Hi, we need a dragon fruit harvesting robot for our own field trials: it drives along the rows, picks ripe fruit with an arm and puts it in a crate. We'd build five a year for ourselves and partner groups. We study the arm's control as well as the picking, so every joint has to open up for us; a sealed arm is no use. The budget is middling: spend where it helps the experiment, nowhere else.

The lanes are 1.4 m clear, with 6 m headlands to turn on, slopes up to 10° and bumps that lift one wheel 50 mm. It needs 150 mm of ground clearance and should do 1.4 m/s. Parked, it must fit a trailer bed 1.8 m long and 1.4 m wide, and weigh under 300 kg empty. Five hours on a charge, at 48 V like our other kit. Fruit hangs 0.7 to 1.4 m up and as far as 0.5 m out from the machine's side. It is 60 to 90 mm across, up to 140 mm long, up to half a kilo, and bruises easily. The stalk is short and tough: allow 40 N of push on the cutter.

The arm should carry 5 kg at a tool flange to ISO 9409-1-50-4-M6, since we swap tools often. Its foot must fit our bench stands: four M8 on a 132 mm circle, two 8 mm pins on a 120 mm circle. The crate is the standard 400 x 300 mm one, 75 mm high, with up to 10 kg in it. Leave a reachable spot for our spectral camera, spectrometer and lamp supply, about 3 kg together. It's dusty and sticky out there, so the arm wants IP54; we don't drive in rain. People walk alongside: one stop button, and the arm must not fall when power goes.

---

**1. What the row asks for**

I size for 310 kg: the 300 kg limit plus 10 kg of fruit.
- Climbing 10° with 8 % rolling resistance takes 3,041 N x (0.174 + 0.079) ≈ 770 N.
- A wheel's quarter share is 760 N. For a drop into a rut I take 2,000 N on one wheel.
- With 5 kg on the level, stretched arm, the shoulder carries 5 x 9.81 x 0.95 ≈ 47 N m, plus about 60 N m for the arm itself (an estimate).

**2. Four driven wheels, two of them steered**

Each hub gearmotor gives 55 N m rated on a 520 mm tyre, so four give 4 x 55 / 0.26 = 846 N. Two driven wheels would give 423 N, and could climb only for as long as their peak torque lasts.

Skid steering would save the linkage. At a friction of 0.6, though, each tyre grips with 456 N, and about 335 N of that must be drive to scrub round on the spot: 87 N m, above its rating, and it tears up the lane. So the front wheels turn on kingpins. One geared servo swings a pitman arm, and two tie rods pull steering arms that aim at the middle of the rear axle. At 24° of pitman travel the outer wheel stands at about 22° and the inner at about 31°. The outer tyre then runs at 880 / sin 22° + 155 ≈ 2.5 m from the turning centre.

**3. Keeping four tyres on the ground**

A rigid frame would lift a wheel on a 50 mm bump. Each wheel hangs on a swing arm that pivots 60 mm from the centreline, with 24 mm of droop and 36 mm of bump at the wheel. The coil-over stands 131 mm from the pivot and the wheel 345 mm, so the 2,000 N hit puts 2,000 x 345 / 131 ≈ 5.3 kN into the damper.

The arms are 80 x 80 x 4 box tube. Bending at the damper is 2,000 N x 225 mm / 29,300 mm³ ≈ 15 MPa, so the wall is set by the damper lugs pressing on it, not by the beam. What their 5.3 kN does to the 4 mm wall must be worked out before release; it may need a pad. The rear springs have 8 mm wire against 7 mm in front, because arm and cabinet stand at the tail.

**4. The arm stands on a rear corner**

The shoulder axis is 882 mm up and 420 mm to one side. For the farthest, highest fruit the wrist must reach about 0.68 m from the shoulder, and the two links span 0.817 m. On the centreline it would need 0.93 m, or 0.82 m with the wrist folded the favourable way, which leaves nothing.

The arm overhangs the rails on a 60 x 60 x 4 beam. With the arm stretched sideways the beam sees about 174 N m at the rail. That is only 11 MPa, but stiffness matters: the beam's overhang turns by at most 174,000 x 265 / (210,000 x 470,700) ≈ 0.0005 rad, or 0.5 mm at the tool. The short stub behind it, which carries the arm's pedestal, adds some twist of its own. The electrical cabinet stands on the opposite side as a counterweight. The sensor tower is at the front, so it sees fruit before the arm arrives.

**5. Six joints from two modules**

Stalks point every way, so the tool needs all six axes. Base, shoulder and elbow share a 116 mm module; the three wrist joints share a 77 mm one. Each holds a frameless motor, a 101:1 strain-wave reducer with its own output bearing, two encoders, a brake and a drive board under a cap with three screws.
- Large: 1.4 N m x 101 x 0.7 ≈ 100 N m rated, 150 peak.
- Small: 0.3 x 101 x 0.7 ≈ 21 N m rated, 28 peak.

One size throughout would be simpler. But the large motor and reducer weigh 1.3 kg more per joint, and three of them at the wrist add about 33 N m at the shoulder, leaving almost nothing below the peak.

**6. Not falling when power goes**

A sprung pin drops between the six arms of a star wheel on each rotor. A rigid star would send the shock into pin and reducer, so it is squeezed between two dry bronze washers and slips. At an estimated 1.6 N m the large clutch holds 1.6 x 101 ≈ 160 N m at the arm, above the 107 N m load. The arm can sink 60° / 101 ≈ 0.6° before the pin catches, about 10 mm at full reach.

**7. Holding soft fruit and cutting a short stalk**

Rigid jaws would need force control to spare the skin. Four hollow bellows fingers curl under 3 bar and spread under vacuum. Their palms stand 53 mm from the tool axis.

Scissors must get both blades round the stalk. A saw comes from one side, so a 1 mm blade swings on a rocker beside the fingers, with a net opposite; 165 mm lies between them. An eccentric of 1.5 mm throw works the rocker 52 mm from its spindle, so the teeth move 1.5 x 78 / 52 ≈ 2.3 mm each way, more than their 2 mm pitch. The motor's 0.25 N m gives about 110 N at the teeth in mid-stroke. The 40 N push acts 26 mm outside the nearer spindle bearing; with 9 mm between the two 608s, that one takes 40 x 35 / 9 ≈ 156 N from the push. The drive loads it more: the eccentric presses with 0.25 / 0.0015 ≈ 167 N, and with the teeth's 110 N that makes (167 x 17.5 + 110 x 35) / 9 ≈ 750 N sideways, still below the 1.3 kN or so that a 608 bears at rest. At the motor's 0.75 N m peak it would be 2.3 kN, so the saw driver must cap the torque near 0.4 N m; a jam near the stroke's ends, where the eccentric presses harder, is still to be worked out.

**8. Power, air and lines**

The 48 V, 50 Ah pack lies low in the frame: 2,400 Wh / 450 W ≈ 5.3 h at the estimated average draw. Joint power and data run through the hollow shafts. The air tube, camera lead and tool lead are strapped outside, so that a tool change doesn't open the arm. The stop button drops the main contactor through a two-channel relay.

**Making five a year**
- Frame, swing arms, knuckles: sawn S235 tube and laser-cut plate, welded. The pivot holes in frame and knuckles are reamed in line afterwards, as welding pulls them.
- Covers: 3 mm ASA formed over plugs with 2° draft. Nose and tail share one plug, the side covers another.
- Joint housings and elbow: A356 sand castings round one core, machined at the seats. Milling the hollow tees from solid would waste most of the block.
- Hubs, link ends, arm base: turned 6061. Link tubes: sawn and bonded.
- Tower, caps, gripper structure: sintered PA12, with no tooling.
- Fingers: moulded with a core for the chambers, which the glued palm then closes.
- Bought: wheels, hub motors, dampers, reducers, motors, bearings, battery, drivers, sensors, valves.

**Assembly and service**
1. Weld and coat the frame, swing arms and knuckles; press the bushes into the swing arms.
2. Fit swing arms, dampers, knuckles, hub motors and steering.
3. Load the battery under its straps, then the electrics shelf, computers and air pods.
4. Fit covers, deck, tower, platform, cabinet and wheels.
5. Build the joint modules on the bench, with the clutches dry; stack the arm from its base outward and strap the lines to it.
6. Build the gripper, couple it, connect its lines and drop in the crate.
7. Set the arm's joint limits: from the pendant, turn each joint slowly both ways until its loop of line is almost straight, and set the controller's limit 10° short of that. Base and shoulder share a loop, and so do the three wrist joints, so these are tried together.

A joint's board is reached by three screws. The gripper comes off with three more and its lines.

**Check against the brief**
- Lane and trailer width 1.4 m: met, under 1.15 m straight and about 1.2 m at full lock.
- Length 1.8 m: met, 1.55 m with the arm parked over the tail.
- Mass under 300 kg: met by estimate, 250 kg.
- Clearance 150 mm: met, about 170 mm under the rear motor plates at full bump; the belly keeps a little more.
- Headland 6 m: met, about 5 m circle.
- 1.4 m/s: met, 1.6 m/s. Slope 10°: met on rated torque, 846 N against 645 N at the estimated 250 kg plus fruit. With the arm stretched downhill the mass centre shifts about 85 of the 405 mm to the wheels, so it would have to lie 1.8 m high to tip.
- 50 mm bump: met; the front springs give about 16 mm of their 24 mm droop.
- Five hours at 48 V: to be tested. At the estimated draw they take 2,250 of the pack's 2,400 Wh, which leaves little for wear or cold; if the measured draw is no lower, the pack must grow.
- Reach: met, 0.68 m of the links' 0.817 m. It picks on the arm's side only, so each lane is driven twice.
- 5 kg at the flange: met. Lifting it at full stretch needs about 107 N m against 100 rated, so only briefly. Holding it still there takes 107 / 101 ≈ 1.06 N m of the motor's 1.4, as the reducer's friction no longer works against the motor. The gripper is part of the 5 kg.
- Fruit sizes, bruising and the 40 N cut: the room lengthwise (165 mm for 140) and the drive (110 N at the teeth) suffice. Across the fruit the resting palms' middles stand only 84 to 87 mm apart (106 mm is their diagonal), so the fingers must spread for 90 mm fruit; that and the grip are to be tested, and if they spread too little they must stand farther out.
- Crate with 10 kg: it fits, but overhangs the deck by about 105 mm; stiffness to be tested. It takes one layer of fruit.
- Flange and foot patterns, instruments on the open platform: met, with M6 on 50 mm, M8 on 132 mm, pins on 120 mm and 2.9 kg of instruments.
- IP54: bands, gaskets and lip seals are there; to be tested.
- Stop button: one is there, but the wheels' single contactor could weld shut; the risk assessment must settle whether a second is needed. Holding without power: to be tested with the clutches' slip torque.
- Open joints: met. Cost: not costed; the parts must be priced before release.
- Trade-off: the strapped lines keep the joints from their full turns, so the controller stops each joint 10° before its loop of line pulls tight. These limits are found on the built arm, and the model doesn't have them. Whether the loops allow the swing from row to crate and the parked pose is to be tested; if not, they must be lengthened.

design.py (build123d, millimetres) builds the pieces and their assembly, and ends with product, the parts list, where each made piece names the folder of its shop programs. Part 1 of 4:

FILE: design.py
"""Dragon fruit harvesting robot: a four-wheel carrier, a six-axis arm and a soft gripper with an oscillating saw.

x is across the carrier, y toward its tail, z up; the origin is on the ground under the middle of the front axle.
"""
import copy
import functools
import math
from types import SimpleNamespace

from build123d import *


# ---- Running gear
WHEELBASE = 880
TRACK = 810
TYRE_D, TYRE_W, LUG_H, LUG_W, LUG_COUNT = 520, 130, 18, 17, 16
RIM_D, RIM_W, RIM_T = 254, 90, 3  # 10 inch rim
AXLE_Z = TYRE_D / 2
WHEEL_PCD = 100  # 4 x 100 wheel bolts
PIVOT_X, KINGPIN_X = 60, 315
SWING_TUBE, SWING_WALL, SWING_END = 80, 4, 25
SWING_RANGE = (-4, 6)  # droop and bump
FORK_GAP, PLATE = 100, 6  # between the cheeks of every pivot, and their thickness
SLEEVE_D, SLEEVE_L, BUSH_D, BUSH_L, BUSH_FLANGE, BUSH_PRESS, PIN_D, PIN_PLAY, PIN_THREAD = 36, 94, 25, 22, 2.8, 0.06, 20, 0.1, 10
WEB_X, WEB_D, WEB_CABLE_Z = 359, 170, 68  # the plate that carries a hub motor
HUB_MOTOR_D, HUB_MOTOR_L, HUB_FLANGE_T = 160, 69, 13
HUB_BOLTS = [(sy * 58, sz * 30) for sy in (-1, 1) for sz in (-1, 1)]
HUB_FACE_X = WEB_X + PLATE + HUB_MOTOR_L + 1 + HUB_FLANGE_T
DAMPER_FOOT, DAMPER_HEAD = (180, 325), (140, 520)  # x and z of its eyes
DAMPER_L = math.dist(DAMPER_FOOT, DAMPER_HEAD)
EYE_W, LUG_T, LUG_RISE, SPRING_D, SPRING_L, SPRING_SEAT = 24, 4, 25, 50, 120, 40
SPRING_WIRE = {"front": 7, "rear": 8}
BALL_X, BALL_Y, BALL_DROP = 278, 105, 11  # tie rod balls: the steering arms aim at the middle of the rear axle
PITMAN_X, PITMAN_Y, STEER_LOCK = 22, 215, 24
LUG_Z = AXLE_Z + FORK_GAP / 2
ROD_END_L, TIE_ROD_D = 35, 16
TIE_ROD_L = BALL_X - PITMAN_X - 2 * ROD_END_L
STEER_PLATE_Z, STEER_PLATE_T, STEER_BOLT, PITMAN_PCD = 328, 8, 40, 40

# ---- Frame
TUBE, TUBE_WALL, BEARER_WALL, BEAM, BEAM_WALL = 30, 3, 4, 60, 4
RAIL_X, LOW_RAIL_Z, MID_RAIL_Z, TOP_RAIL_Z = 140, 250, 560, 703
FRAME_HALF = RAIL_X + TUBE / 2
AXLE_HALF = FORK_GAP / 2 + PLATE
PIN_L = 2 * AXLE_HALF + 0.3
BEARER_YS, BEARER_HALF, BEARER_Z = (110, 420, 780), 350, TOP_RAIL_Z + TUBE
POD_BAR_YS, POD_BAR_HALF, POD_BAR_Z = (347, 573), 365, MID_RAIL_Z + TUBE
POD_SCREW_XS = (230, 340)
BEAM_Z, BEAM_HALF = TOP_RAIL_Z - TUBE / 2 - BEAM / 2, 415
FLOOR_LIP, FLOOR_T, FLOOR_Z = 28, 3, LOW_RAIL_Z + TUBE / 2
BATTERY, BATTERY_Y, STRAP_YS, STRAP_T, STRAP_X = (200, 480, 220), 540, (383, 690), 2, 115
PANEL_Y, PANEL_T, PANEL_SCREW_YS = (140, 740), 1.5, (170, 710)
SHELF_Y, SHELF_HALF, SHELF_T, SHELF_SCREW_X = (70, 810), 120, 4, 108
SHELF_Z, SHELF_WAY_Y, SHELF_WAY_D, GROMMET_T = POD_BAR_Z + TUBE / 2, 420, 21, 2
CHARGE_AT, CLIP_AT = (-190, 85), (150, 30)  # on the side panel; on a swing arm
HUB_CABLE_X = {"front": 225, "rear": 260}  # where a hub motor's cable comes down on its swing arm: at the front, inside the steering arm's sweep

# ---- Covers
SKIN, DRAFT = 3, 2  # thermoformed wall, and its draft
NOSE_Y, NOSE_DEPTH, NOSE_W, NOSE_Z = -175, 210, 392, (218, 790)
NOSE_BROW_R, NOSE_SIDE_R, NOSE_CHIN_R = 70, 25, 10
NOTCH_Y, NOSE_NOTCH_Z, TAIL_NOTCH_Z = -62, 450, 700  # room for the swing arms and the beam
HATCH_W, HATCH_Z, HATCH_GAP, EAR_R = 198, (336, 606), 1.5, 12
TAIL_PANEL_W, TAIL_PANEL_Z, TAIL_CUT = 270, (NOSE_Z[0], 575), NOSE_CHIN_R + 2
POST_X, HATCH_POST_ZS, TAIL_POST_ZS, POST_L, LEDGE_T = 83, (352, 612), (352, 555), 110, 6
WING_X, WING_Y, WING_Z, WING_TOP_R, WING_END_R = (198, 430), (-128, 998), (578, 751), 70, 48
WING_SCREW_X, DECK_SCREW_X = 265, 110
STUB_NOTCH = (BEAM_HALF - BEAM - 4, WHEELBASE + 65, BEAM_Z + BEAM / 2 + 4)  # where the arm's stub passes the side cover
LAMP_X, LAMP_Z, LAMP_D, LENS_D, TAIL_LAMP_X, TAIL_LAMP = 274, 648, 94, 64, 285, (92, 44, 12)
KEY_SWITCH = (-110, 555)  # y and z on the nose's side
POD_X, POD_Z, POD_T, POD_R = (200, 418), 370, 2, 40
DECK_T, DECK_SPACER = 2, 40
DECK_Y = (NOSE_Y + NOSE_DEPTH + 2, WHEELBASE - NOSE_Y - NOSE_DEPTH - 2)
DECK_Z = NOSE_Z[1]
TOWER_W, TOWER_Y, TOWER_Z, TOWER_R, TOWER_WALL, TOWER_LEAN = 302, (85, 455), (797, 1066), 13, 3, 20
WINDOW, WINDOW_X, WINDOW_Z, WINDOW_T = (78, 128), 68, 971, 3
LIDAR, LIDAR_Z, TOWER_SHELF_T = (124, 76), 861, 6
DISPLAY, DISPLAY_S, DISPLAY_SCREWS = (230, 160), 160, (108, 73)  # s runs up the tower's back
BUTTON_S, STOP_X, BUTTON_XS, BUTTON_WALL = 55, 55, (-15, -55, -95), 6
ROOF_BAR, ROOF_BAR_Y, ROOF_SCREW_X = (208, 70, 33), 140, 80
TOWER_SCREW_YS, TOWER_SCREW_Z = (150, 390), 815
CRATE, CRATE_AT, SEAT_T, SEAT_SCREW_Y = (400, 300, 75), (-100, 670), 2, 560
HOOD = (110, 100, 36)

# ---- Deck equipment
PLATFORM_X, PLATFORM_Y, PLATFORM_T, PLATFORM_LIP = (205, 572), (212, 1150), 3, 32
PLATFORM_BAR_X, PLATFORM_BAR_W, PLATFORM_BAR_H = (214, 563), 20, 30
PLATFORM_SCREW_XS = (228, 332)
PLATFORM_Z = WING_Z[1] + PLATFORM_BAR_H + PLATFORM_T
CABINET_X, CABINET_Y, CABINET_H, CABINET_T, DOOR_DEPTH = (305, 524), (680, 1140), 378, 2, 22
CABINET_TOP = PLATFORM_Z + CABINET_H
GRILLE, GRILLE_AT, FAN_D, FAN_SCREW = 164, (388, 1076), 114, 52.5  # 120 mm fan, holes 105 apart
DOOR_LUG, PENDANT, PENDANT_Z = 30, (300, 230, 24), 995

# ---- Arm
ARM_AT = (-420, 1080, 720)
PAD, PAD_T, PEDESTAL, PEDESTAL_H, PEDESTAL_X = 160, 15, 100, 82, -405
BASE_D, BASE_H, BASE_FOOT, BASE_PCD = 149, 99, 14, 132
UPPER_ARM, FOREARM, ELBOW_RISE, ELBOW_PORT, WRIST_SPACER = 425, 392.2, 67.5, 80, 26.6
SLEEVE_H, SENSOR_H, SENSOR_PCD, FLANGE_PCD = 32, 21.6, 40, 50
POSE = SimpleNamespace(base=-2, shoulder=21, elbow=55, wrist_1=46, wrist_2=90, wrist_3=196)
GEAR_RATIO = 101
# Two sizes of joint module. z runs from the output seam to the cap
LARGE = SimpleNamespace(
    name="Large", d=116, side=63.5, port=74.5, seam=109, top=137, brow=11, blend=6,
    port_d=106, port_deep=14, band=12, port_screw=4, port_screw_l=10, way_d=60, way_x=48, way_rise=14, room_d=108,
    gear_d=108, gear_z=(8, 30), gear_pcd=97, screw=5, gear_screw_l=30, ring_d=84, spline_d=62, ring_pcd=73, hub_screw_l=16, hub_recess=86, hub_web=3.5,
    bearing=(25, 37, 7, 28.8), bearing_name="6805", web_z=40, stator_d=85, stator_z=(46, 72), rotor_d=52, motor_top=76, plate_t=6, spigot=3,
    shaft_d=28, shaft_bore=19, press=0.04, wave_z=(11, 21), tube_d=17, tube_wall=1.5, star_d=48, pillar_r=48, board_d=104, cap_screw_l=20,
    clutch_d=34, disc_t=0.5, disc_free=1.4, disc_h=0.9, groove_d=22.9, clip_t=1.2, clip_w=3,
    link_d=86, link_wall=3, cone=30)
SMALL = SimpleNamespace(
    name="Small", d=77, side=46, port=53.7, seam=78, top=101, brow=10, blend=4,
    port_d=68, port_deep=11, band=9, port_screw=3, port_screw_l=8, way_d=40, way_x=30, way_rise=9, room_d=69,
    gear_d=70, gear_z=(7, 23), gear_pcd=62, screw=3, gear_screw_l=25, ring_d=52, spline_d=36, ring_pcd=44, hub_screw_l=12, hub_recess=54, hub_web=2.5,
    bearing=(17, 26, 5, 19.9), bearing_name="6803", web_z=31, stator_d=50, stator_z=(34, 50), rotor_d=30, motor_top=54, plate_t=5, spigot=2,
    shaft_d=19.5, shaft_bore=13, press=0.03, wave_z=(9, 16), tube_d=12, tube_wall=1, star_d=32, pillar_r=29, board_d=66, cap_screw_l=10,
    clutch_d=23, disc_t=0.3, disc_free=0.85, disc_h=0.55, groove_d=15.2, clip_t=1, clip_w=2.2,
    link_d=76, link_wall=3, cone=6)
SEAM_SLANT, SEAM_GAP, BAND_T, CAP_WALL, HUB_BOSS, LINK_LAP = 13, 0.5, 1.5, 2.5, 3, 25
GASKET_T, GASKET_SHUT = 2, 1.35  # foam, squeezed by a third
PILLAR, BOARD_T, STAR_T, BRAKE_ANGLE, BRAKE_FEET, BRAKE_STROKE, LEAD_ANGLE, LEAD_HOLE = 15, 1.6, 2.5, 235, 9, 4, 275, 6
FRICTION_T, KEYWAY_W, TAB_W, STAR_PLAY, WASHER_PLAY, GROOVE_PLAY, ENCODER_T = 1, 3, 2.2, 0.04, 0.2, 0.1, 4  # the brake's slip clutch, and the ring above it
PILLAR_ANGLES = (60, 180, 300)
PRESS, BEARING_PRESS, SLIP = 0.03, 0.01, 0.1  # on the diameter
BAND_STRETCH, BAND_PROUD = 0.021, 0.5
for size in (LARGE, SMALL):
    size.plate_top = size.motor_top + size.plate_t
    size.encoder_z = size.plate_top + 8
    size.clip_z = size.encoder_z - size.clip_t
    size.disc_z = size.clip_z - size.disc_h
    size.star_z = size.disc_z - FRICTION_T - STAR_T
    size.clutch_z = size.star_z - FRICTION_T
    size.groove_z = size.clip_z - GROOVE_PLAY
    size.board_z = size.plate_top + PILLAR
    size.tube_top = size.board_z + BOARD_T + 6
    size.cap_seat = size.board_z + BOARD_T + PILLAR + size.cap_screw_l - 6
    size.rear_bearing_z = size.motor_top - size.spigot
    size.brake_r = size.star_d / 2 + 9
    size.seat_d = size.bearing[0] - 1
    size.bearing_seat = size.bearing[1] - BEARING_PRESS
    size.band_d = size.d + 2 * BAND_PROUD
    size.band_bore = round((size.d - 2 * BAND_T) * (1 - BAND_STRETCH), 1)
LARGE.link_l = UPPER_ARM - 2 * (LARGE.port + LARGE.cone)
SMALL.link_l = FOREARM - ELBOW_PORT - SMALL.port - 2 * SMALL.cone
STRAP_W, LINE_RISE, UPPER_STRAP_Z, FOREARM_STRAP_ZS = 14, 4, 120, (150, 232)
BASE_LOOP_Y, BASE_LOOP_ZS = 1290, (750, 830)  # the slack that the strapped lines need for base and shoulder

# ---- Gripper: z runs out from the tool flange, x toward the blade
COUPLING_D, COUPLING_H, COUPLING_SPIGOT, COLLAR_D, COLLAR_Z, COLLAR_SCREW_Z = 71, 24, 64, 76, (24, 40), 29
ROOT_Z, ROOT_T, STRUTS = 92, 10, [(0, 42), (0, -42), (-48, 0)]
FINGER_R, FINGER_ANGLES, FINGER_RANGE = 68, (52, 125, -125, -52), (-12, 20)
ELBOW_ANGLES, FITTING = (150, 180, 0, 180), (16, 8)  # which way each air fitting looks; its reach and the height of its mouth
SOCKET, SOCKET_SCREWS, FINGER_ROOT, FINGER_LIP = (52, 46, 36), (19, 19.5), (33, 29), 4
SEGMENTS, SEGMENT_PITCH, SEGMENT_GAP, FINGER_WALL, FINGER_PALM, PALM_T, FINGER_TIP = 8, 13.5, 1.5, 2.5, -15, 2, 15
SAW_X, SAW_HEAD_T, SAW_MOTOR_Z, SAW_MOTOR_PCD, SPINDLE_Z, THROW = 42, 12, 66, 31, 118, 1.5
SPINDLE_SEAT_D, SPINDLE_SEAT_W, SPINDLE_SPACER = 22, 7, 2  # two 608 bearings and the shoulder between them
SAW_NOSE_X, SAW_NOSE_T = SPINDLE_Z - SAW_MOTOR_Z - 14, 2 * SPINDLE_SEAT_W + SPINDLE_SPACER
SAW_SCREW_Y, SAW_SCREW_Z, ROCKER_X, ROCKER_T, BLADE_PIN = 17, 33, 60, 6, 11
BLADE_T, BLADE_CRANK, BLADE_L, BLADE_W, TOOTH, BLADE_BEVEL = 1, 14, 78, 44, 2, 30
NET_X, NET_Y, NET_BAR, NET_BAR_Z, NET_FOOT_XS, NET_SCREW_ZS = -85, 38, (12, 14), 235, (-67, -59), (125, 215)
CAMERA, CAMERA_Z = (46, 44, 32), -6

# ---- Bought boxes on feet: length, width, height
FOOT_T, FOOT_OUT, WASHER_T = 3, 7, 1.6
CLINCH_HOLE, RIVET_NUT_D, RIVET_NUT_L = 5.4, 7, 12  # M4 clinch nuts and M5 blind rivet nuts give thin walls their threads
SHELF_UNITS = {
    "Traction driver": ((140, 140, 30), [(0, 150), (0, 735)]),
    "Steering driver": ((100, 70, 28), [(0, 275)]),
    "Contactor": ((72, 60, 65), [(-66, 410)]),
    "Fuse box": ((80, 56, 35), [(64, 410)]),
    "Converter": ((160, 98, 38), [(0, 505)]),
    "Safety relay": ((45, 70, 70), [(-75, 620)]),
}
IO_BOARD, IO_BOARD_AT, IO_HOLES = (110, 72), (45, 620), (50, 31)
COMPUTER, COMPUTER_Z = (160, 130, 55), 450
PLATFORM_UNITS = {
    "Spectral camera": ((58, 58, 100), [(352, 290)]),
    "Spectrometer": ((100, 110, 104), [(436, 290)]),
    "Lamp supply": ((76, 140, 86), [(528, 305)]),
}
CONTROLLER, CONTROLLER_AT = (150, 230, 260), (410, 985)
MANIFOLD, MANIFOLD_AT = (130, 120, 55), (385, 790)
POD_UNIT, DRAIN_D = (130, 190, 130), 14


# ---- Helpers
CUT, KEEP = Mode.SUBTRACT, Mode.INTERSECT
UP, DOWN = (Align.CENTER, Align.CENTER, Align.MIN), (Align.CENTER, Align.CENTER, Align.MAX)
PITCH = {2.5: 0.45, 3: 0.5, 4: 0.7, 5: 0.8, 6: 1, 8: 1.25, 10: 1.5, 12: 1.75, 20: 1.5, 22: 1.5}
CLEAR = {2.5: 2.9, 3: 3.4, 4: 4.5, 5: 5.5, 6: 6.6, 8: 9, 10: 11}
X, Y, Z = Vector(1, 0, 0), Vector(0, 1, 0), Vector(0, 0, 1)
FLIP = Rot(180, 0, 0)
BOTH = (-1, 1)


def facing(at, z, x=None):
    """A place at a point, its z along a direction."""
    return Location(Plane(origin=at, x_dir=x, z_dir=z))


def circle_of(pcd, count, z=0, start=0):
    return [Rot(0, 0, start + 360 * k / count) * Pos(pcd / 2, 0, z) for k in range(count)]


def radial(d, count, z, start=0):
    """Places round a cylinder that look outward."""
    return [place * Rot(0, 90, 0) for place in circle_of(d, count, z, start)]


def corners(x, y, z=0):
    return [Pos(sx * x, sy * y, z) for sx in BOTH for sy in BOTH]


def block(x, y, z, mode=Mode.ADD):
    """A box between two values on each axis."""
    with Locations((sum(x) / 2, sum(y) / 2, sum(z) / 2)):
        Box(abs(x[1] - x[0]), abs(y[1] - y[0]), abs(z[1] - z[0]), mode=mode)


def rod(d, z0, z1, mode=Mode.ADD, at=(Pos(),)):
    """A cylinder along the z of each place."""
    with Locations(*[place * Pos(0, 0, z0) for place in at]):
        Cylinder(d / 2, z1 - z0, align=UP, mode=mode)


def holes(places, d, depth):
    rod(d, -depth, 0, CUT, places)


def tapped(places, d, depth):
    """Blind threads, with the tap drill's run-on."""
    holes(places, d, depth)
    holes(places, d - PITCH[d], depth + 3 * PITCH[d])


def countersunk(places, d, depth):
    """Seats for ISO 10642 heads."""
    holes(places, CLEAR[d], depth)
    with Locations(*[place * Pos(0, 0, 0.5) for place in places]):
        Cone(d / 2, 1.12 * d + 0.5, 0.62 * d + 0.5, align=DOWN, mode=CUT)


def outline(points, plane=Plane.XY):
    """A polygon of (u, v) or (u, v, corner): a positive corner is a radius, a negative one a chamfer."""
    with BuildSketch(plane) as sketch:
        Polygon(*[p[:2] for p in points], align=None)
        for u, v, corner in (p for p in points if len(p) == 3 and p[2]):
            vertex = sketch.vertices().sort_by_distance((u, v, 0))[0]
            fillet(vertex, corner) if corner > 0 else chamfer(vertex, -corner)
    return sketch.sketch


def turned(points, mode=Mode.ADD, at=Pos()):
    """Revolves a half section of (diameter, z) or (diameter, z, corner) about the z of a place."""
    revolve(outline([(p[0] / 2, *p[1:]) for p in points], Plane(at * Rot(90, 0, 0))), Axis(at.position, Plane(at).z_dir), mode=mode)


def slab(w, h, r, z0, z1, mode=Mode.ADD, at=Pos()):
    """A rounded rectangle, extruded along the z of a place."""
    with BuildSketch(Plane(at * Pos(0, 0, z0))) as sketch:
        RectangleRounded(w, h, r)
    extrude(sketch.sketch, z1 - z0, mode=mode)


def hexagon(across_flats, z0, z1, mode=Mode.ADD, at=Pos()):
    with BuildSketch(Plane(at * Pos(0, 0, z0))) as sketch:
        RegularPolygon(across_flats / 2, 6, major_radius=False)
    extrude(sketch.sketch, z1 - z0, mode=mode)


def folded(points, t, r, half_width, plane):
    """A bent strip: the points are the corners of its right-hand face, the metal lies to their left."""
    points = [Vector(p) for p in points]
    ways = [(b - a).normalized() for a, b in zip(points, points[1:])]
    lefts = [Vector(-w.Y, w.X) for w in ways]
    near, far = [(points[0].X, points[0].Y)], [tuple(points[0] + lefts[0] * t)[:2]]
    for p, a, b in zip(points[1:], lefts, lefts[1:]):
        turns_left = a.cross(b).Z > 0
        q = p + (a + b) * (t / (1 + a.dot(b)))
        near.append((p.X, p.Y, r + t * turns_left))
        far.append((q.X, q.Y, r + t * (not turns_left)))
    near.append((points[-1].X, points[-1].Y))
    far.append(tuple(points[-1] + lefts[-1] * t)[:2])
    extrude(outline(near + far[::-1], plane), half_width, both=True)


def tray(length, width, height, t, corner=0):
    """A sheet on z = 0 with four flanges folded up at a radius of one thickness; they stop short of the corners."""
    for a, b, plane in ((length, width, Plane.XZ), (width, length, Plane.YZ)):
        folded([(-a / 2, height), (-a / 2, 0), (a / 2, 0), (a / 2, height)], t, t, b / 2 - 3 * t - corner, plane)


def box_tube(side, wall, length):
    """Square hollow section along y, about its middle."""
    along = Rot(-90, 0, 0)
    slab(side, side, 1.5 * wall, -length / 2, length / 2, at=along)
    slab(side - 2 * wall, side - 2 * wall, 0.5 * wall, -length / 2, length / 2, CUT, along)


# ---- Standard parts
@functools.cache
def make_screw(standard, d, length):
    """ISO 4762, 7380, 10642 or 4017, or a pan-head tapping screw."""
    with BuildPart() as screw:
        if standard == "ISO10642":
            turned([(0, -length), (d, -length, -0.1 * d), (d, -0.62 * d), (2.24 * d, 0), (0, 0)])
            hexagon(0.6 * d, -0.4 * d, 0, CUT)
        elif standard == "ISO4017":
            turned([(0, -length), (d, -length, -0.6), (d, 0), (0, 0)])
            hexagon({6: 10, 8: 13, 10: 16}[d], 0, {6: 4, 8: 5.3, 10: 6.4}[d])
        elif standard == "ISO4762":
            head = {2.5: 4.5, 3: 5.5, 4: 7, 5: 8.5, 6: 10, 8: 13, 10: 16}[d]
            turned([(0, -length), (d, -length, -0.1 * d), (d, 0), (head, 0), (head, d, -0.1 * d), (0, d)])
            hexagon(0.8 * d, 0.45 * d, d, CUT)
        elif standard == "ISO7380":
            head = {3: 5.7, 4: 7.6, 5: 9.5, 6: 10.5}[d]
            turned([(0, -length), (d, -length, -0.1 * d), (d, 0), (head, 0), (head, 0.1 * d), (0.8 * head, 0.4 * d), (0.5 * head, 0.55 * d), (0, 0.55 * d)])
            hexagon(0.6 * d, 0.15 * d, d, CUT)
        else:
            turned([(0, -length), (0.2 * d, -length), (d, 0.8 * d - length), (d, 0), (1.9 * d, 0), (1.9 * d, 0.83 * d, -0.3 * d), (0, 0.83 * d)])
            hexagon(0.6 * d, 0.4 * d, d, CUT)
    return screw.part


@functools.cache
def make_nut(d, across_flats, height, collar=0):
    with BuildPart() as nut:
        hexagon(across_flats, 0, height)
        if collar:
            rod(across_flats - 1, height, height + collar)
        rod(d, 0, height + collar, CUT)
    return nut.part


@functools.cache
def make_ring(outer, inner, height):
    with BuildPart() as ring:
        rod(outer, 0, height)
        if inner:
            rod(inner, 0, height, CUT)
    return ring.part


def make_rivet_nut():
    """Flush-headed; drawn as it is before setting"""
    with BuildPart() as nut:
        turned([(5, -RIVET_NUT_L), (RIVET_NUT_D, -RIVET_NUT_L, -0.3), (RIVET_NUT_D, 0), (5, 0)])
    return nut.part


def make_grommet(bore, length):
    """Push-in grommet; z = 0 is the face of the wall."""
    hole = bore + 2 * GROMMET_T
    with BuildPart() as grommet:
        turned([(bore, -length), (hole + 0.6, -length, -0.6), (hole + 0.6, 0), (hole + 4, 0), (hole + 4, 2, 0.8), (bore, 2, 0.8)])
    return grommet.part


def make_insert():
    with BuildPart() as insert:
        turned([(5, -8), (6, -8), (6, 0), (5, 0)])
    return insert.part


def make_clinch_nut():
    with BuildPart() as nut:
        turned([(4, -0.9), (CLINCH_HOLE, -0.9), (CLINCH_HOLE, 0), (7.9, 0), (7.9, 2), (4, 2)])
    return nut.part


@functools.cache
def make_standoff(d, across_flats, length, stud):
    """Hexagonal spacer, male below z = 0 and female at the top."""
    with BuildPart() as standoff:
        hexagon(across_flats, 0, length)
        rod(d, -stud, 0)
        holes([Pos(0, 0, length)], d, min(length - 2, 4 * d))
    return standoff.part


def feet(size):
    """Where the screws of a bought box stand: beyond its two ends along y, on a diagonal."""
    return [Pos(s * (size[0] / 2 - FOOT_OUT), s * (size[1] / 2 + FOOT_OUT)) for s in BOTH]


def side_feet(size):
    """The same, beyond its two ends along x."""
    return [Pos(s * (size[0] / 2 + FOOT_OUT), s * (size[1] / 2 - FOOT_OUT)) for s in BOTH]


def footed(size, places):
    """The case of a bought box, with a foot for each screw."""
    slab(size[0], size[1], 3, 0, size[2])
    for place in places:
        slab(2 * FOOT_OUT + 2, 2 * FOOT_OUT + 2, 2, 0, FOOT_T, at=place)
    rod(CLEAR[4], 0, FOOT_T, CUT, places)


@functools.cache
def make_unit(size, fins=0, foot_places=side_feet):
    """A driver, converter, relay or computer: case, feet, cooling fins and a recess for plugs at each end."""
    with BuildPart() as unit:
        footed(size, foot_places(size))
        for k in range(fins):
            x = (k - (fins - 1) / 2) * (size[0] - 20) / fins
            block((x - 3, x + 3), (20 - size[1] / 2, size[1] / 2 - 20), (size[2] - 6, size[2]), CUT)
        for s in BOTH:
            block((-0.3 * size[0], 0.3 * size[0]), (s * (size[1] / 2 - 10), s * size[1] / 2), (size[2] - 10, size[2]), CUT)
    return unit.part


# ---- Frame
def make_bulkhead():
    """Four of these carry the pivots, two at each axle. Drawn about y = 0."""
    low, top, notch = LOW_RAIL_Z - 22, TOP_RAIL_Z + TUBE / 2, FRAME_HALF - TUBE
    side = [(FRAME_HALF, low, 5), (FRAME_HALF, MID_RAIL_Z - TUBE / 2 - 0.2), (notch, MID_RAIL_Z - TUBE / 2 - 0.2), (notch, MID_RAIL_Z + TUBE / 2 + 0.2),
            (FRAME_HALF, MID_RAIL_Z + TUBE / 2 + 0.2), (FRAME_HALF, top - TUBE), (notch, top - TUBE), (notch, top - 4, 3)]
    with BuildPart() as bulkhead:
        extrude(outline(side + [(-p[0], *p[1:]) for p in side[::-1]], Plane.XZ), PLATE / 2, both=True)
        for z, height in ((425, 220), (635, 100)):
            slab(124, height, 20, -PLATE, PLATE, CUT, facing((0, 0, z), -Y, X))
        face = lambda x, z: facing((x, -PLATE / 2, z), -Y)
        holes([face(s * PIVOT_X, AXLE_Z) for s in BOTH], PIN_D, PLATE)
        holes([face(s * DAMPER_HEAD[0], DAMPER_HEAD[1]) for s in BOTH], 16, PLATE)  # way in for the damper's bolt
        holes([face(s * POST_X, z) for s in BOTH for z in {*HATCH_POST_ZS, *TAIL_POST_ZS}], 6, PLATE)
        holes([face(p.position.X, COMPUTER_Z + p.position.Y) for p in side_feet(COMPUTER)], 4, PLATE)
    return bulkhead.part


def tube_places(top=(), side=()):
    """On the top wall and on the +x wall of a tube along y."""
    return [Pos(0, y, TUBE / 2) for y in top] + [facing((TUBE / 2, y, 0), X) for y in side]


def frame_tube(length, nuts=(), wall=TUBE_WALL):
    """30 x 30 tube along y, with holes for rivet nuts."""
    with BuildPart() as tube:
        box_tube(TUBE, wall, length)
        if nuts:
            holes(nuts, RIVET_NUT_D, wall)
    return tube.part


RAIL_L, LOW_RAIL_L = WHEELBASE + 2 * AXLE_HALF + 20, WHEELBASE - 2 * AXLE_HALF
RAIL_NUTS = tube_places(side=[y - WHEELBASE / 2 for y in PANEL_SCREW_YS])
BEARER_NUTS = tube_places(top=[s * x for s in BOTH for x in (DECK_SCREW_X, WING_SCREW_X, *PLATFORM_SCREW_XS)])
POD_BAR_NUTS = tube_places(top=[s * SHELF_SCREW_X for s in BOTH], side=[s * x for s in BOTH for x in POD_SCREW_XS])
STRAP_SCREWS = [Pos(s * STRAP_X, y) for s in BOTH for y in STRAP_YS]
STEER_POST_L = STEER_PLATE_Z - FLOOR_Z
STUB_L = ARM_AT[1] - PEDESTAL / 2 - WHEELBASE - BEAM / 2


def make_top_rail():
    return frame_tube(RAIL_L)


def make_middle_rail():
    return frame_tube(RAIL_L, RAIL_NUTS)


def make_low_rail():
    return frame_tube(LOW_RAIL_L, RAIL_NUTS)


def make_bearer():
    return frame_tube(2 * BEARER_HALF, BEARER_NUTS, BEARER_WALL)


def make_pod_bar():
    return frame_tube(2 * POD_BAR_HALF, POD_BAR_NUTS)


def make_steering_post():
    return frame_tube(STEER_POST_L)


def make_arm_beam():
    with BuildPart() as beam:
        box_tube(BEAM, BEAM_WALL, 2 * BEAM_HALF)
    return beam.part


def make_arm_stub():
    with BuildPart() as stub:
        box_tube(BEAM, BEAM_WALL, STUB_L)
        holes([Pos(0, 0, -BEAM / 2) * FLIP], 6, BEAM_WALL)  # vent
    return stub.part


def make_pedestal():
    with BuildPart() as pedestal:
        box_tube(PEDESTAL, BEAM_WALL, PEDESTAL_H)
    return pedestal.part


def make_arm_pad():
    """The arm's foot: four M8 on a 132 circle, and two 8 mm pins."""
    with BuildPart() as pad:
        rod(PAD, -PAD_T, 0)
        holes(circle_of(BASE_PCD, 4, start=45), 8, PAD_T)
        holes(circle_of(BASE_PCD - 12, 2), 8.03, PAD_T)
    return pad.part


def make_steering_plate():
    with BuildPart() as plate:
        slab(2 * FRAME_HALF, 110, 5, 0, STEER_PLATE_T)
        rod(64, 0, STEER_PLATE_T, CUT)
        holes(corners(STEER_BOLT, STEER_BOLT, STEER_PLATE_T), 8, STEER_PLATE_T)
    return plate.part


def make_battery_floor():
    """Its ends are folded up, and stop the battery fore and aft."""
    front, rear = (BATTERY_Y + s * (BATTERY[1] / 2 + 2 * FLOOR_T) for s in BOTH)
    with BuildPart() as floor:
        slab(2 * RAIL_X, BATTERY[1] - 2 * FLOOR_T, 5, 0, FLOOR_T, at=Pos(0, BATTERY_Y))
        folded([(front, FLOOR_LIP), (front, 0), (rear, 0), (rear, FLOOR_LIP)], FLOOR_T, FLOOR_T, BATTERY[0] / 2, Plane.YZ)
        rod(RIVET_NUT_D, 0, FLOOR_T, CUT, STRAP_SCREWS)
    return floor.part


def make_battery_strap():
    x, top = BATTERY[0] / 2 + STRAP_T + 1, BATTERY[2]
    with BuildPart() as strap:
        folded([(-x - 21, 0), (-x + STRAP_T, 0), (-x + STRAP_T, top), (x - STRAP_T, top), (x - STRAP_T, 0), (x + 21, 0)], STRAP_T, STRAP_T, 20, Plane.XZ)
        holes([Pos(s * STRAP_X, 0, STRAP_T) for s in BOTH], CLEAR[5], STRAP_T)
    return strap.part


def make_battery():
    with BuildPart() as battery:
        block((-BATTERY[0] / 2, BATTERY[0] / 2), (-BATTERY[1] / 2, BATTERY[1] / 2), (0, BATTERY[2]))
        fillet(battery.edges().filter_by(Axis.Y), 6)
        rod(18, BATTERY[2], BATTERY[2] + 12, at=[Pos(s * 60, -85) for s in BOTH] + [Pos(60, -205)])  # terminals, and the charging port
    return battery.part


def make_side_panel():
    with BuildPart() as panel:
        slab(PANEL_Y[1] - PANEL_Y[0], MID_RAIL_Z - LOW_RAIL_Z + TUBE - 6, 6, 0, PANEL_T)
        holes(corners((PANEL_SCREW_YS[1] - PANEL_SCREW_YS[0]) / 2, (MID_RAIL_Z - LOW_RAIL_Z) / 2, PANEL_T), CLEAR[5], PANEL_T)
    return panel.part


def make_socket_panel():
    """The side panel that holds the charging socket."""
    with BuildPart() as panel:
        add(make_side_panel())
        holes([Pos(*CHARGE_AT, PANEL_T)], 22.5, PANEL_T)
    return panel.part


def make_cable_clip():
    with BuildPart() as clip:
        extrude(outline([(-7, 0), (7, 0), (7, 12.5, 6), (-7, 12.5, 6)], Plane.YZ), 10, both=True)
        rod(8.2, -10, 10, CUT, [facing((0, 0, 6), X)])
    return clip.part


SHELF_FEET = [Pos(*at) * foot for size, ats in SHELF_UNITS.values() for at in ats for foot in side_feet(size)]
SHELF_SCREWS = [Pos(s * SHELF_SCREW_X, y) for s in BOTH for y in POD_BAR_YS]
IO_POSTS = [Pos(*IO_BOARD_AT) * corner for corner in corners(*IO_HOLES)]


def make_shelf():
    top = Pos(0, 0, SHELF_T)
    with BuildPart() as shelf:
        slab(2 * SHELF_HALF, SHELF_Y[1] - SHELF_Y[0], 8, 0, SHELF_T, at=Pos(0, sum(SHELF_Y) / 2))
        holes([top * p for p in SHELF_SCREWS], CLEAR[5], SHELF_T)
        holes([top * p for p in SHELF_FEET], CLINCH_HOLE, SHELF_T)
        holes([top * p for p in IO_POSTS], 3, SHELF_T)
        holes([top * Pos(0, SHELF_WAY_Y)], SHELF_WAY_D + 2 * GROMMET_T, SHELF_T)  # battery leads
    return shelf.part


# ---- Suspension and steering
def swing_tube(end, kingpin):
    """Along x from the pivot, which is the origin."""
    with BuildPart() as tube:
        length = end - PIVOT_X + SWING_END
        along = Pos(length / 2 - SWING_END, 0, 0) * Rot(0, 90, 0)
        slab(SWING_TUBE, SWING_TUBE, 1.5 * SWING_WALL, -length / 2, length / 2, at=along)
        slab(SWING_TUBE - 2 * SWING_WALL, SWING_TUBE - 2 * SWING_WALL, 0.5 * SWING_WALL, -length / 2, length / 2, CUT, along)
        rod(SLEEVE_D + 0.2, -SWING_TUBE, SWING_TUBE, CUT, [Rot(90, 0, 0)] + [Pos(KINGPIN_X - PIVOT_X, 0)] * kingpin)
    return tube.part


def make_front_swing_arm():
    return swing_tube(KINGPIN_X + SWING_END, True)


def make_rear_swing_arm():
    return swing_tube(WEB_X, False)


def make_pivot_sleeve():
    h = SLEEVE_L / 2
    with BuildPart() as sleeve:
        turned([(BUSH_D, -h, -0.5), (SLEEVE_D, -h, -0.5), (SLEEVE_D, h, -0.5), (BUSH_D, h, -0.5)])
    return sleeve.part


def make_pivot_bush():
    """z = 0 is the underside of its flange."""
    with BuildPart() as bush:
        turned([(PIN_D, -BUSH_L, -0.3), (BUSH_D + BUSH_PRESS, -BUSH_L, -0.6), (BUSH_D + BUSH_PRESS, 0), (SLEEVE_D - 2, 0), (SLEEVE_D - 2, BUSH_FLANGE, -0.3), (PIN_D, BUSH_FLANGE, -0.5)])
    return bush.part


def make_pivot_pin():
    """Headed at z = 0; a screw draws a washer onto its far end, just clear of the cheek."""
    length = PIN_L
    with BuildPart() as pin:
        turned([(0, -length), (PIN_D - PIN_PLAY, -length, -1), (PIN_D - PIN_PLAY, 0), (30, 0), (30, 5, -1), (0, 5)])
        tapped([Pos(0, 0, -length) * FLIP], PIN_THREAD, 20)
    return pin.part


def make_pin_washer():
    with BuildPart() as washer:
        rod(30, 0, LUG_T)
        holes([Pos(0, 0, LUG_T)], CLEAR[PIN_THREAD], LUG_T)
    return washer.part


def make_motor_web():
    """z is the wheel's axis, y is up."""
    with BuildPart() as web:
        rod(WEB_D, 0, PLATE)
        holes([Pos(*p, PLATE) for p in HUB_BOLTS], CLEAR[8], PLATE)
        holes([Pos(0, WEB_CABLE_Z, PLATE)], 16, PLATE)
        holes([Pos(0, 0, PLATE)], 50, PLATE)  # the motor's pilot
    return web.part


def make_knuckle_lug():
    """The kingpin is the origin."""
    reach = WEB_X - KINGPIN_X
    with BuildPart() as lug:
        extrude(outline([(reach, -38), (reach, 38), (-22, 24, 18), (-22, -24, 18)]), PLATE, dir=Z)
        holes([Pos(0, 0, PLATE)], PIN_D, PLATE)
    return lug.part


def make_steering_lug():
    """The upper lug, with the steering arm; it is turned over for the other side."""
    reach, bx = WEB_X - KINGPIN_X, BALL_X - KINGPIN_X
    with BuildPart() as lug:
        extrude(outline([(reach, -38), (reach, 38), (12, 42, 10), (bx + 10, BALL_Y + 16, 12), (bx - 20, BALL_Y + 16, 12), (-22, 15, 40), (-22, -24, 18)]), PLATE, dir=Z)
        holes([Pos(0, 0, PLATE)], PIN_D, PLATE)
        holes([Pos(bx, BALL_Y, PLATE)], 10.2, PLATE)
    return lug.part


def make_damper_lug():
    """The eye is the origin; the foot lies at y = -LUG_RISE."""
    with BuildPart() as lug:
        extrude(outline([(-10, -LUG_RISE), (10, -LUG_RISE), (12, 12, 10), (-12, 12, 10)]), LUG_T, dir=Z)
        holes([Pos(0, 0, LUG_T)], 8.2, LUG_T)
    return lug.part


def damper_eye():
    across = [Rot(90, 0, 0)]
    rod(22, -EYE_W / 2 + 0.2, EYE_W / 2 - 0.2, at=across)
    rod(8.1, -EYE_W, EYE_W, CUT, across)


def make_damper_body():
    """Its eye is the origin; it reaches along z."""
    with BuildPart() as body:
        turned([(0, 7), (16, 7), (16, 22), (28, 28), (28, SPRING_SEAT - 5), (SPRING_D + 2, SPRING_SEAT - 5), (SPRING_D + 2, SPRING_SEAT), (30, SPRING_SEAT), (30, 125, -2),
                (10.1, 125), (10.1, 40), (0, 40)])
        damper_eye()
    return body.part


def make_damper_rod():
    seat = DAMPER_L - SPRING_SEAT - SPRING_L
    with BuildPart() as piston:
        turned([(0, 7), (16, 7), (16, seat - 10), (SPRING_D + 2, seat - 4), (SPRING_D + 2, seat), (30, seat), (30, seat + 8, -2), (10, seat + 8), (10, 130), (0, 130)])
        damper_eye()
    return piston.part


def make_front_spring():
    return make_ring(SPRING_D, SPRING_D - 2 * SPRING_WIRE["front"], SPRING_L)


def make_rear_spring():
    return make_ring(SPRING_D, SPRING_D - 2 * SPRING_WIRE["rear"], SPRING_L)


def make_hub_motor():
    """z = 0 lies on the web."""
    with BuildPart() as motor:
        turned([(0, -4), (49.8, -4, -1), (49.8, 0), (HUB_MOTOR_D, 0, -2), (HUB_MOTOR_D, 45, -3), (130, 48), (130, HUB_MOTOR_L, -3), (50.1, HUB_MOTOR_L), (50.1, 30), (0, 30)])
        holes([Pos(*p) * FLIP for p in HUB_BOLTS], 8, 16)
        rod(13, -PLATE - 4, 0, at=[Pos(0, WEB_CABLE_Z)])  # cable gland
    return motor.part


def make_hub_flange():
    """z = 0 is the wheel's seat."""
    with BuildPart() as flange:
        turned([(0, -50), (50, -50), (50, -HUB_FLANGE_T), (125, -HUB_FLANGE_T), (125, 0, -1), (59.8, 0), (59.8, 12, -3), (0, 12)])
        holes(circle_of(WHEEL_PCD, 4, start=45), 10, HUB_FLANGE_T)
    return flange.part


def make_rim():
    """z = 0 is the middle of the tyre."""
    w, d, t, seat = RIM_W / 2, RIM_D, RIM_T, HUB_FACE_X - TRACK / 2
    with BuildPart() as rim:
        turned([(d + 26, -w - t), (d + 26, -w), (d, -w), (d, -w + 18), (d - 28, -w + 26), (d - 28, w - 26), (d, w - 18), (d, w), (d + 26, w), (d + 26, w + t), (d - 2 * t, w + t, 3),
                (d - 2 * t, w - 16), (d - 34, w - 23), (d - 60, w - 21, 6), (150, seat + 4, 8), (60, seat + 4), (60, seat), (148, seat, 8), (d - 62, w - 25, 6), (d - 34, w - 27),
                (d - 34, -w + 24), (d - 2 * t, -w + 16), (d - 2 * t, -w - t, 3)])
        holes(circle_of(WHEEL_PCD, 4, seat + 4, 45), CLEAR[10], 4)
    return rim.part


def tyre_lug(hand):
    """One bar of the tread, from just past the middle out to a shoulder."""
    w, root = TYRE_W / 2, TYRE_D - 2 * LUG_H - 70
    bar = [(-4, -10), (LUG_W - 6, -2), (-34, 46), (-46, w), (-49 - LUG_W, w), (-38 - LUG_W, 40)]
    with BuildPart() as lug:
        turned([(root, 4 - w), (TYRE_D - 26, 4 - w), (TYRE_D - 8, -36), (TYRE_D, -14), (TYRE_D, 14), (TYRE_D - 8, 36), (TYRE_D - 26, w - 4), (root, w - 4)], at=Rot(0, 0, 180))
        extrude(outline([(y, hand * z) for y, z in bar], Plane.YZ), TYRE_D, dir=X, mode=KEEP)
    return lug.part


def make_tyre():
    """About z; the chevrons' points lead when it turns about +z."""
    w, lip, crown, lugs = TYRE_W / 2, RIM_W / 2, TYRE_D - 2 * LUG_H, [tyre_lug(hand) for hand in BOTH]
    with BuildPart() as tyre:
        turned([(RIM_D, -lip), (RIM_D + 30, -lip), (RIM_D + 100, -w - 1, 50), (crown, -w + 2, 40), (crown, w - 2, 40), (RIM_D + 100, w + 1, 50), (RIM_D + 30, lip), (RIM_D, lip)])
        add([copy.deepcopy(lugs[k % 2]).rotate(Axis.Z, 5 + 180 * k / LUG_COUNT) for k in range(2 * LUG_COUNT)])
        turned([(RIM_D - 2, lip - 14), (RIM_D + 110, w - 12), (crown - 60, w - 18), (crown - 24, 20), (crown - 24, -20), (crown - 60, 18 - w), (RIM_D + 110, 12 - w), (RIM_D - 2, 14 - lip)], CUT)
    return tyre.part


def make_steering_motor():
    """Servo with planetary gearbox, upright on z = 0."""
    with BuildPart() as motor:
        slab(100, 100, 10, 0, 8)
        turned([(50.1, -5), (63.8, -5), (63.8, 0), (80, 0), (80, 75), (0, 75), (0, 20), (50.1, 20)])
        slab(60, 60, 8, 75, 175)
        rod(52, 175, 195)
        holes(corners(STEER_BOLT, STEER_BOLT, 8), CLEAR[8], 8)
    return motor.part


def make_steering_flange():
    """z = 0 lies on the pitman arm."""
    with BuildPart() as flange:
        turned([(0, -4), (19.9, -4, -0.5), (19.9, 0), (56, 0), (56, 13), (50, 13), (50, 38), (0, 38)])
        holes([p * FLIP for p in circle_of(PITMAN_PCD, 4, start=45)], 6, 12)
    return flange.part


def make_pitman_arm():
    tip = BALL_Y - PITMAN_Y
    with BuildPart() as arm:
        extrude(outline([(-33, 33, 28), (-PITMAN_X - 17, tip - 16, 14), (PITMAN_X + 17, tip - 16, 14), (33, 33, 28)]), PLATE, dir=Z)
        holes([Pos(0, 0, PLATE)], 20, PLATE)
        holes(circle_of(PITMAN_PCD, 4, PLATE, 45), CLEAR[6], PLATE)
        holes([Pos(s * PITMAN_X, tip, PLATE) for s in BOTH], 10.2, PLATE)
    return arm.part


def make_ball_stud():
    """The ball's centre is the origin; the M10 stud stands up along z."""
    with BuildPart() as stud:
        Sphere(8)
        turned([(0, 0), (8, 0), (8, BALL_DROP - 2), (14, BALL_DROP - 1), (14, BALL_DROP), (10, BALL_DROP), (10, BALL_DROP + 20, -0.6), (0, BALL_DROP + 20)])
    return stud.part


def make_rod_end():
    """The ball's centre is the origin; the M10 shank points along x."""
    with BuildPart() as end:
        turned([(0, -11), (26, -11, 5), (26, 4, 2), (0, 4)])
        rod(15, 0, ROD_END_L - 14, at=[Pos(0, 0, 0) * Rot(0, 90, 0)])
        rod(10, 0, ROD_END_L + 18, at=[Rot(0, 90, 0)])
        rod(22, 4, 9, CUT)
        Sphere(8.05, mode=CUT)
    return end.part


def make_tie_rod():
    with BuildPart() as tie:
        rod(TIE_ROD_D, 0, TIE_ROD_L)
        tapped([FLIP, Pos(0, 0, TIE_ROD_L)], 10, 24)
    return tie.part


# ---- Covers
SLOPE = math.tan(math.radians(DRAFT))


@functools.cache
def nose_body(inset, skirt=0):
    """The outside of nose and tail, or with an inset and a skirt the tool they are formed over. It opens toward +y."""
    rim, depth, less = NOSE_Y + NOSE_DEPTH + skirt, NOSE_DEPTH - inset + skirt, 2 * (inset - skirt * SLOPE)
    with BuildPart() as body:
        with BuildSketch(Plane.XZ.offset(-rim)):
            with Locations((0, sum(NOSE_Z) / 2)):
                Rectangle(NOSE_W - less, NOSE_Z[1] - NOSE_Z[0] - less)
        extrude(amount=depth, taper=DRAFT)
        fillet(body.edges().group_by(Axis.Y)[0].sort_by(Axis.Z)[-1], NOSE_BROW_R - inset)
        flanks = body.faces().sort_by(Axis.X)
        fillet([e for f in (flanks[0], flanks[-1]) for e in f.edges() if e.center().Y < rim - 1 and e.center().Z > NOSE_Z[0] + 30], NOSE_SIDE_R - inset)
        fillet([e for e in body.faces().sort_by(Axis.Z)[0].edges() if e.center().Y < rim - 1], NOSE_CHIN_R - inset)
    return body.part


def hatch_outline(grow):
    with BuildSketch(Plane.XZ) as sketch:
        with Locations((0, sum(HATCH_Z) / 2)):
            RectangleRounded(HATCH_W + 2 * grow, HATCH_Z[1] - HATCH_Z[0] + 2 * grow, 4 + grow)
        with Locations(*[(s * POST_X, HATCH_POST_ZS[1]) for s in BOTH]):
            Circle(EAR_R + grow)
    return sketch.sketch


def tail_outline(grow):
    with BuildSketch(Plane.XZ) as sketch:
        with Locations((0, sum(TAIL_PANEL_Z) / 2)):
            RectangleRounded(TAIL_PANEL_W + 2 * grow, TAIL_PANEL_Z[1] - TAIL_PANEL_Z[0] + 2 * grow, 4 + grow)
    return sketch.sketch


KEY_PLACE = Pos(-NOSE_W / 2 + (NOSE_Y + NOSE_DEPTH - KEY_SWITCH[0]) * SLOPE, *KEY_SWITCH) * Rot(0, 0, DRAFT) * Rot(0, -90, 0)


def end_cover(opening, depth, notch_z):
    add(nose_body(0))
    add(nose_body(SKIN), mode=CUT)
    extrude(Pos(0, NOSE_Y + depth) * opening, depth + 1, dir=-Y, mode=CUT)
    block((-NOSE_W, NOSE_W), (NOTCH_Y, NOSE_DEPTH), (0, notch_z), CUT)


def make_nose_cover():
    with BuildPart() as cover:
        end_cover(hatch_outline(HATCH_GAP), SKIN + 1, NOSE_NOTCH_Z)
        holes([KEY_PLACE * Pos(0, 0, 1)], 22.5, SKIN + 2)
    return cover.part


def make_tail_cover():
    with BuildPart() as cover:
        end_cover(tail_outline(HATCH_GAP), TAIL_CUT, TAIL_NOTCH_Z)
    return cover.part


def post_places(zs, y):
    return [facing((s * POST_X, y, z), -Y) for z in zs for s in BOTH]


def make_hatch():
    with BuildPart() as hatch:
        extrude(hatch_outline(0), SKIN, dir=Y)
        holes(post_places(HATCH_POST_ZS[1:], 0), CLEAR[6], SKIN)
    return hatch.part


def make_tail_panel():
    with BuildPart() as panel:
        extrude(tail_outline(0), SKIN, dir=Y)
        holes(post_places(TAIL_POST_ZS, 0), CLEAR[6], SKIN)
    return panel.part


def ledge(width, z, window):
    """The frame that is glued behind an opening."""
    slab(width, z[1] - z[0], 10, -LEDGE_T, 0, at=facing((0, 0, sum(z) / 2), -Y, X))
    slab(2 * POST_X - 26, window[1] - window[0], 10, -LEDGE_T, 0, CUT, facing((0, 0, sum(window) / 2), -Y, X))


def make_hatch_ledge():
    with BuildPart() as frame:
        ledge(HATCH_W + 44, (HATCH_Z[0] - 22, HATCH_Z[1] + 40), (HATCH_Z[0] + 12, HATCH_Z[1] - 12))
        countersunk(post_places(HATCH_POST_ZS[:1], 0), 6, LEDGE_T)
        holes(post_places(HATCH_POST_ZS[1:], 0), CLEAR[6], LEDGE_T)
    return frame.part


def make_tail_ledge():
    with BuildPart() as frame:
        ledge(TAIL_PANEL_W + 44, (TAIL_PANEL_Z[0] + 20, TAIL_PANEL_Z[1] + 22), (TAIL_PANEL_Z[0] + 44, TAIL_PANEL_Z[1] - 12))
        holes(post_places(TAIL_POST_ZS, 0), CLEAR[6], LEDGE_T)
    return frame.part

@functools.cache
def wing_body(inset, skirt=0):
    """Both side covers come off one tool, back to back; each is trimmed from it at its inner edge."""
    half, less = WING_X[1] - WING_X[0] + 10, 2 * (inset - skirt * SLOPE)
    with BuildPart() as body:
        with BuildSketch(Plane.XY.offset(WING_Z[0] - skirt)):
            with Locations((WING_X[1] - half, sum(WING_Y) / 2)):
                Rectangle(2 * half - less, WING_Y[1] - WING_Y[0] - less)
        extrude(amount=WING_Z[1] - WING_Z[0] - inset + skirt, taper=DRAFT)
        fillet(body.edges().group_by(Axis.Z)[-1].filter_by(Axis.Y), WING_TOP_R - inset)
        ends = body.faces().sort_by(Axis.Y)
        fillet([e for f in (ends[0], ends[-1]) for e in f.edges() if e.center().Z > WING_Z[0] + 1], WING_END_R - inset)
    return body.part


def wing_end(x, z, way):
    """A place on the front (-1) or rear (1) wall of a side cover, looking out."""
    return Pos(x, WING_Y[way > 0] - way * (z - WING_Z[0]) * SLOPE, z) * Rot(way * (DRAFT - 90), 0, 0)


def wing(screws):
    """Drawn on the +x side, with the headlamp at the end that faces -y."""
    add(wing_body(0))
    add(wing_body(SKIN), mode=CUT)
    block(WING_X, (WING_Y[0] - 1, WING_Y[1] + 1), (WING_Z[0], WING_Z[1] + 1), KEEP)
    holes([wing_end(LAMP_X, LAMP_Z, -1) * Pos(0, 0, 1)], 20.5, SKIN + 2)
    holes([wing_end(TAIL_LAMP_X, LAMP_Z, 1) * Pos(0, 0, 1)], 12.5, SKIN + 2)
    holes([Pos(x, y, WING_Z[1]) for x, y in screws], CLEAR[5], SKIN)


PLATFORM_SCREWS = [(x, y) for x in PLATFORM_SCREW_XS for y in BEARER_YS[1:]]
WING_SCREWS = [(WING_SCREW_X, BEARER_YS[0]), *((-WING_SCREW_X, y) for y in BEARER_YS[::2])]
HOOD_SCREWS = [(x, BEARER_YS[1]) for x in PLATFORM_SCREW_XS]
HOOD_WAY, WAY_D = (sum(PLATFORM_SCREW_XS) / 2, BEARER_YS[1] + 40), 40


def make_cabinet_side_cover():
    with BuildPart() as cover:
        wing([(WING_SCREW_X, BEARER_YS[0]), *PLATFORM_SCREWS])
        holes([Pos(*HOOD_WAY, WING_Z[1])], WAY_D, SKIN)
    return cover.part


def make_arm_side_cover():
    with BuildPart() as cover:
        wing([(WING_SCREW_X, y) for y in BEARER_YS[::2]] + HOOD_SCREWS)
        holes([Pos(*HOOD_WAY, WING_Z[1])], WAY_D, SKIN)
        x, y, z = STUB_NOTCH
        block((x, WING_X[1] + 1), (y, WING_Y[1] + 1), (0, z), CUT)
        mirror(about=Plane.YZ, mode=Mode.REPLACE)
    return cover.part


def make_cable_hood():
    """Covers the hole where the arm's hoses and leads leave the body; it opens to the rear."""
    w, l, h = HOOD
    with BuildPart() as hood:
        extrude(outline([(-15, 0), (l - 15, 0), (l - 15, h), (12, h, 12), (-15, 8, 6)], Plane.YZ), w / 2 - 20, both=True)
        slab(w + 14, 26, 8, 0, 4)
        extrude(outline([(-8, -1), (l, -1), (l, h - 3), (14, h - 3), (-8, 8)], Plane.YZ), w / 2 - 23, both=True, mode=CUT)
        holes([Pos(x - HOOD_WAY[0], 0, 4) for x in PLATFORM_SCREW_XS], CLEAR[5], 4)
    return hood.part


POD_Y = (POD_BAR_YS[0] - TUBE / 2 - POD_T, POD_BAR_YS[1] + TUBE / 2 + POD_T)
POD_HALF, POD_TOP = (POD_Y[1] - POD_Y[0]) / 2, POD_BAR_Z + TUBE / 2
POD_UNIT_AT = Pos(sum(POD_X) / 2 - 5, 0, POD_Z + 3)


def make_pod_wall():
    """Hangs between the wheels; drawn about y = 0."""
    with BuildPart() as wall:
        folded([(POD_X[0], -POD_HALF), (POD_X[1], -POD_HALF), (POD_X[1], POD_HALF), (POD_X[0], POD_HALF)], POD_T, POD_R, (POD_TOP - POD_Z) / 2, Plane.XY.offset((POD_TOP + POD_Z) / 2))
        holes([facing((x, s * POD_HALF, POD_BAR_Z), s * Y) for x in POD_SCREW_XS for s in BOTH], CLEAR[5], POD_T)
    return wall.part


def make_pod_floor():
    x, y = POD_X[1] - POD_T, POD_HALF - POD_T
    with BuildPart() as floor:
        extrude(outline([(POD_X[0], -y), (x, -y, POD_R), (x, y, POD_R), (POD_X[0], y)], Plane.XY.offset(POD_Z)), 3, dir=Z)
        holes([POD_UNIT_AT * p for p in side_feet(POD_UNIT)], CLINCH_HOLE, 3)
        holes([POD_UNIT_AT], DRAIN_D + 6, 3)  # for the receiver's drain valve
    return floor.part


def make_compressor():
    with BuildPart() as compressor:
        footed((*POD_UNIT[:2], 8), side_feet(POD_UNIT))
        rod(90, -90, 90, at=[Pos(0, 0, 52) * Rot(90, 0, 0)])
        slab(70, 70, 10, 50, POD_UNIT[2], at=Pos(0, -50))
    return compressor.part


def make_receiver():
    with BuildPart() as receiver:
        footed((*POD_UNIT[:2], 8), side_feet(POD_UNIT))
        turned([(0, -105), (116, -105, 40), (116, 105, 40), (0, 105)], at=Pos(0, 0, 64) * Rot(90, 0, 0))
        turned([(0, -102), (110, -102, 37), (110, 102, 37), (0, 102)], CUT, Pos(0, 0, 64) * Rot(90, 0, 0))
        rod(20, 120, POD_UNIT[2] + 10, at=[Pos(0, s * 35) for s in BOTH])
        rod(6, 110, POD_UNIT[2] + 10, CUT, [Pos(0, s * 35) for s in BOTH])
        rod(DRAIN_D, -3, 0)  # a flush valve at its lowest point lets condensate out when it is pushed from below
        rod(6, 0, 12, CUT)
    return receiver.part


DECK_SCREWS = [(s * DECK_SCREW_X, y) for y in BEARER_YS for s in BOTH]
SEAT_SCREWS = [(s * (DECK_SCREW_X - 30), SEAT_SCREW_Y) for s in BOTH]
DECK_WAY = Pos(0, 250)


def make_deck():
    skirt = BEARER_Z + TUBE / 2 + 1
    with BuildPart() as deck:
        folded([(NOSE_W / 2, skirt), (NOSE_W / 2, DECK_Z), (-NOSE_W / 2, DECK_Z), (-NOSE_W / 2, skirt)], DECK_T, NOSE_SIDE_R - DECK_T, (DECK_Y[1] - DECK_Y[0]) / 2, Plane.XZ.offset(-sum(DECK_Y) / 2))
        holes([Pos(*p, DECK_Z) for p in DECK_SCREWS], CLEAR[5], DECK_T)
        holes([Pos(*p, DECK_Z) for p in SEAT_SCREWS], CLINCH_HOLE, DECK_T)
        slab(120, 120, 20, DECK_Z - DECK_T, DECK_Z, CUT, DECK_WAY)
    return deck.part


def make_crate_seat():
    """Its origin is the middle of its underside."""
    with BuildPart() as seat:
        tray(CRATE[0] + 8, CRATE[1] + 8, 20, SEAT_T)
        holes([Pos(x - CRATE_AT[0], y - CRATE_AT[1], SEAT_T) for x, y in SEAT_SCREWS], CLEAR[4], SEAT_T)
        holes([Pos(x - CRATE_AT[0], y - CRATE_AT[1], SEAT_T) for x, y in DECK_SCREWS[4:5]], CLEAR[5], SEAT_T)
        holes([Pos(CRATE[0] / 2 - 170, 0, SEAT_T)], 12, SEAT_T)  # drain
    return seat.part


def make_crate():
    """Euro crate, 400 x 300, on a stacking foot."""
    l, w, h = CRATE
    with BuildPart() as crate:
        slab(l, w, 12, 5, h)
        slab(l - 12, w - 12, 8, 0, 5)
        slab(l - 20, w - 20, 5, 0, 5, CUT)
        slab(l - 8, w - 8, 8, 8, h, CUT)
        with Locations((0, 0, 40)):
            with GridLocations(44, 1, 8, 1):
                Box(30, w, 36, mode=CUT)
            with GridLocations(1, 44, 1, 6):
                Box(l, 30, 36, mode=CUT)
    return crate.part


def make_headlamp():
    with BuildPart() as lamp:
        turned([(0, -16), (20, -16, -1), (20, 0), (LAMP_D, 0), (LAMP_D, 5, -2), (LENS_D + 6, 7), (LENS_D, 7), (LENS_D, 4), (20, 1.5), (0, 1.5)])
    return lamp.part


def make_headlamp_lens():
    with BuildPart() as lens:
        turned([(0, 4), (LENS_D, 4), (LENS_D, 9, 2), (24, 14, 40), (0, 14)])
    return lens.part


def make_tail_lamp():
    with BuildPart() as lamp:
        slab(*TAIL_LAMP[:2], 8, 0, TAIL_LAMP[2])
        fillet(lamp.edges().group_by(Axis.Z)[-1], 4)
        rod(12, -14, 0)
    return lamp.part


@functools.cache
def make_button(head_d, head_h):
    """22 mm panel switch: the key switch, the stop button and the push buttons."""
    with BuildPart() as button:
        turned([(0, -30), (22, -30, -1), (22, 0), (29, 0), (29, 4, -1), (18, 4), (18, head_h / 2 + 1), (head_d, head_h / 2 + 1), (head_d, head_h, head_h / 4), (0, head_h)])
    return button.part


# ---- Sensor tower
TOWER_BACK = Pos(0, TOWER_Y[1], TOWER_Z[0]) * Rot(TOWER_LEAN - 90, 0, 0) * Rot(0, 0, 180)  # z looks out of the back, y up its slope
TOWER_SHELF_Z = LIDAR_Z + LIDAR[1] / 2 - 5
TOWER_BASE_AT = Pos(0, sum(TOWER_Y) / 2 - 5, DECK_Z)
TOWER_SCREWS = [facing((s * TOWER_W / 2, y, TOWER_SCREW_Z), s * X) for s in BOTH for y in TOWER_SCREW_YS]
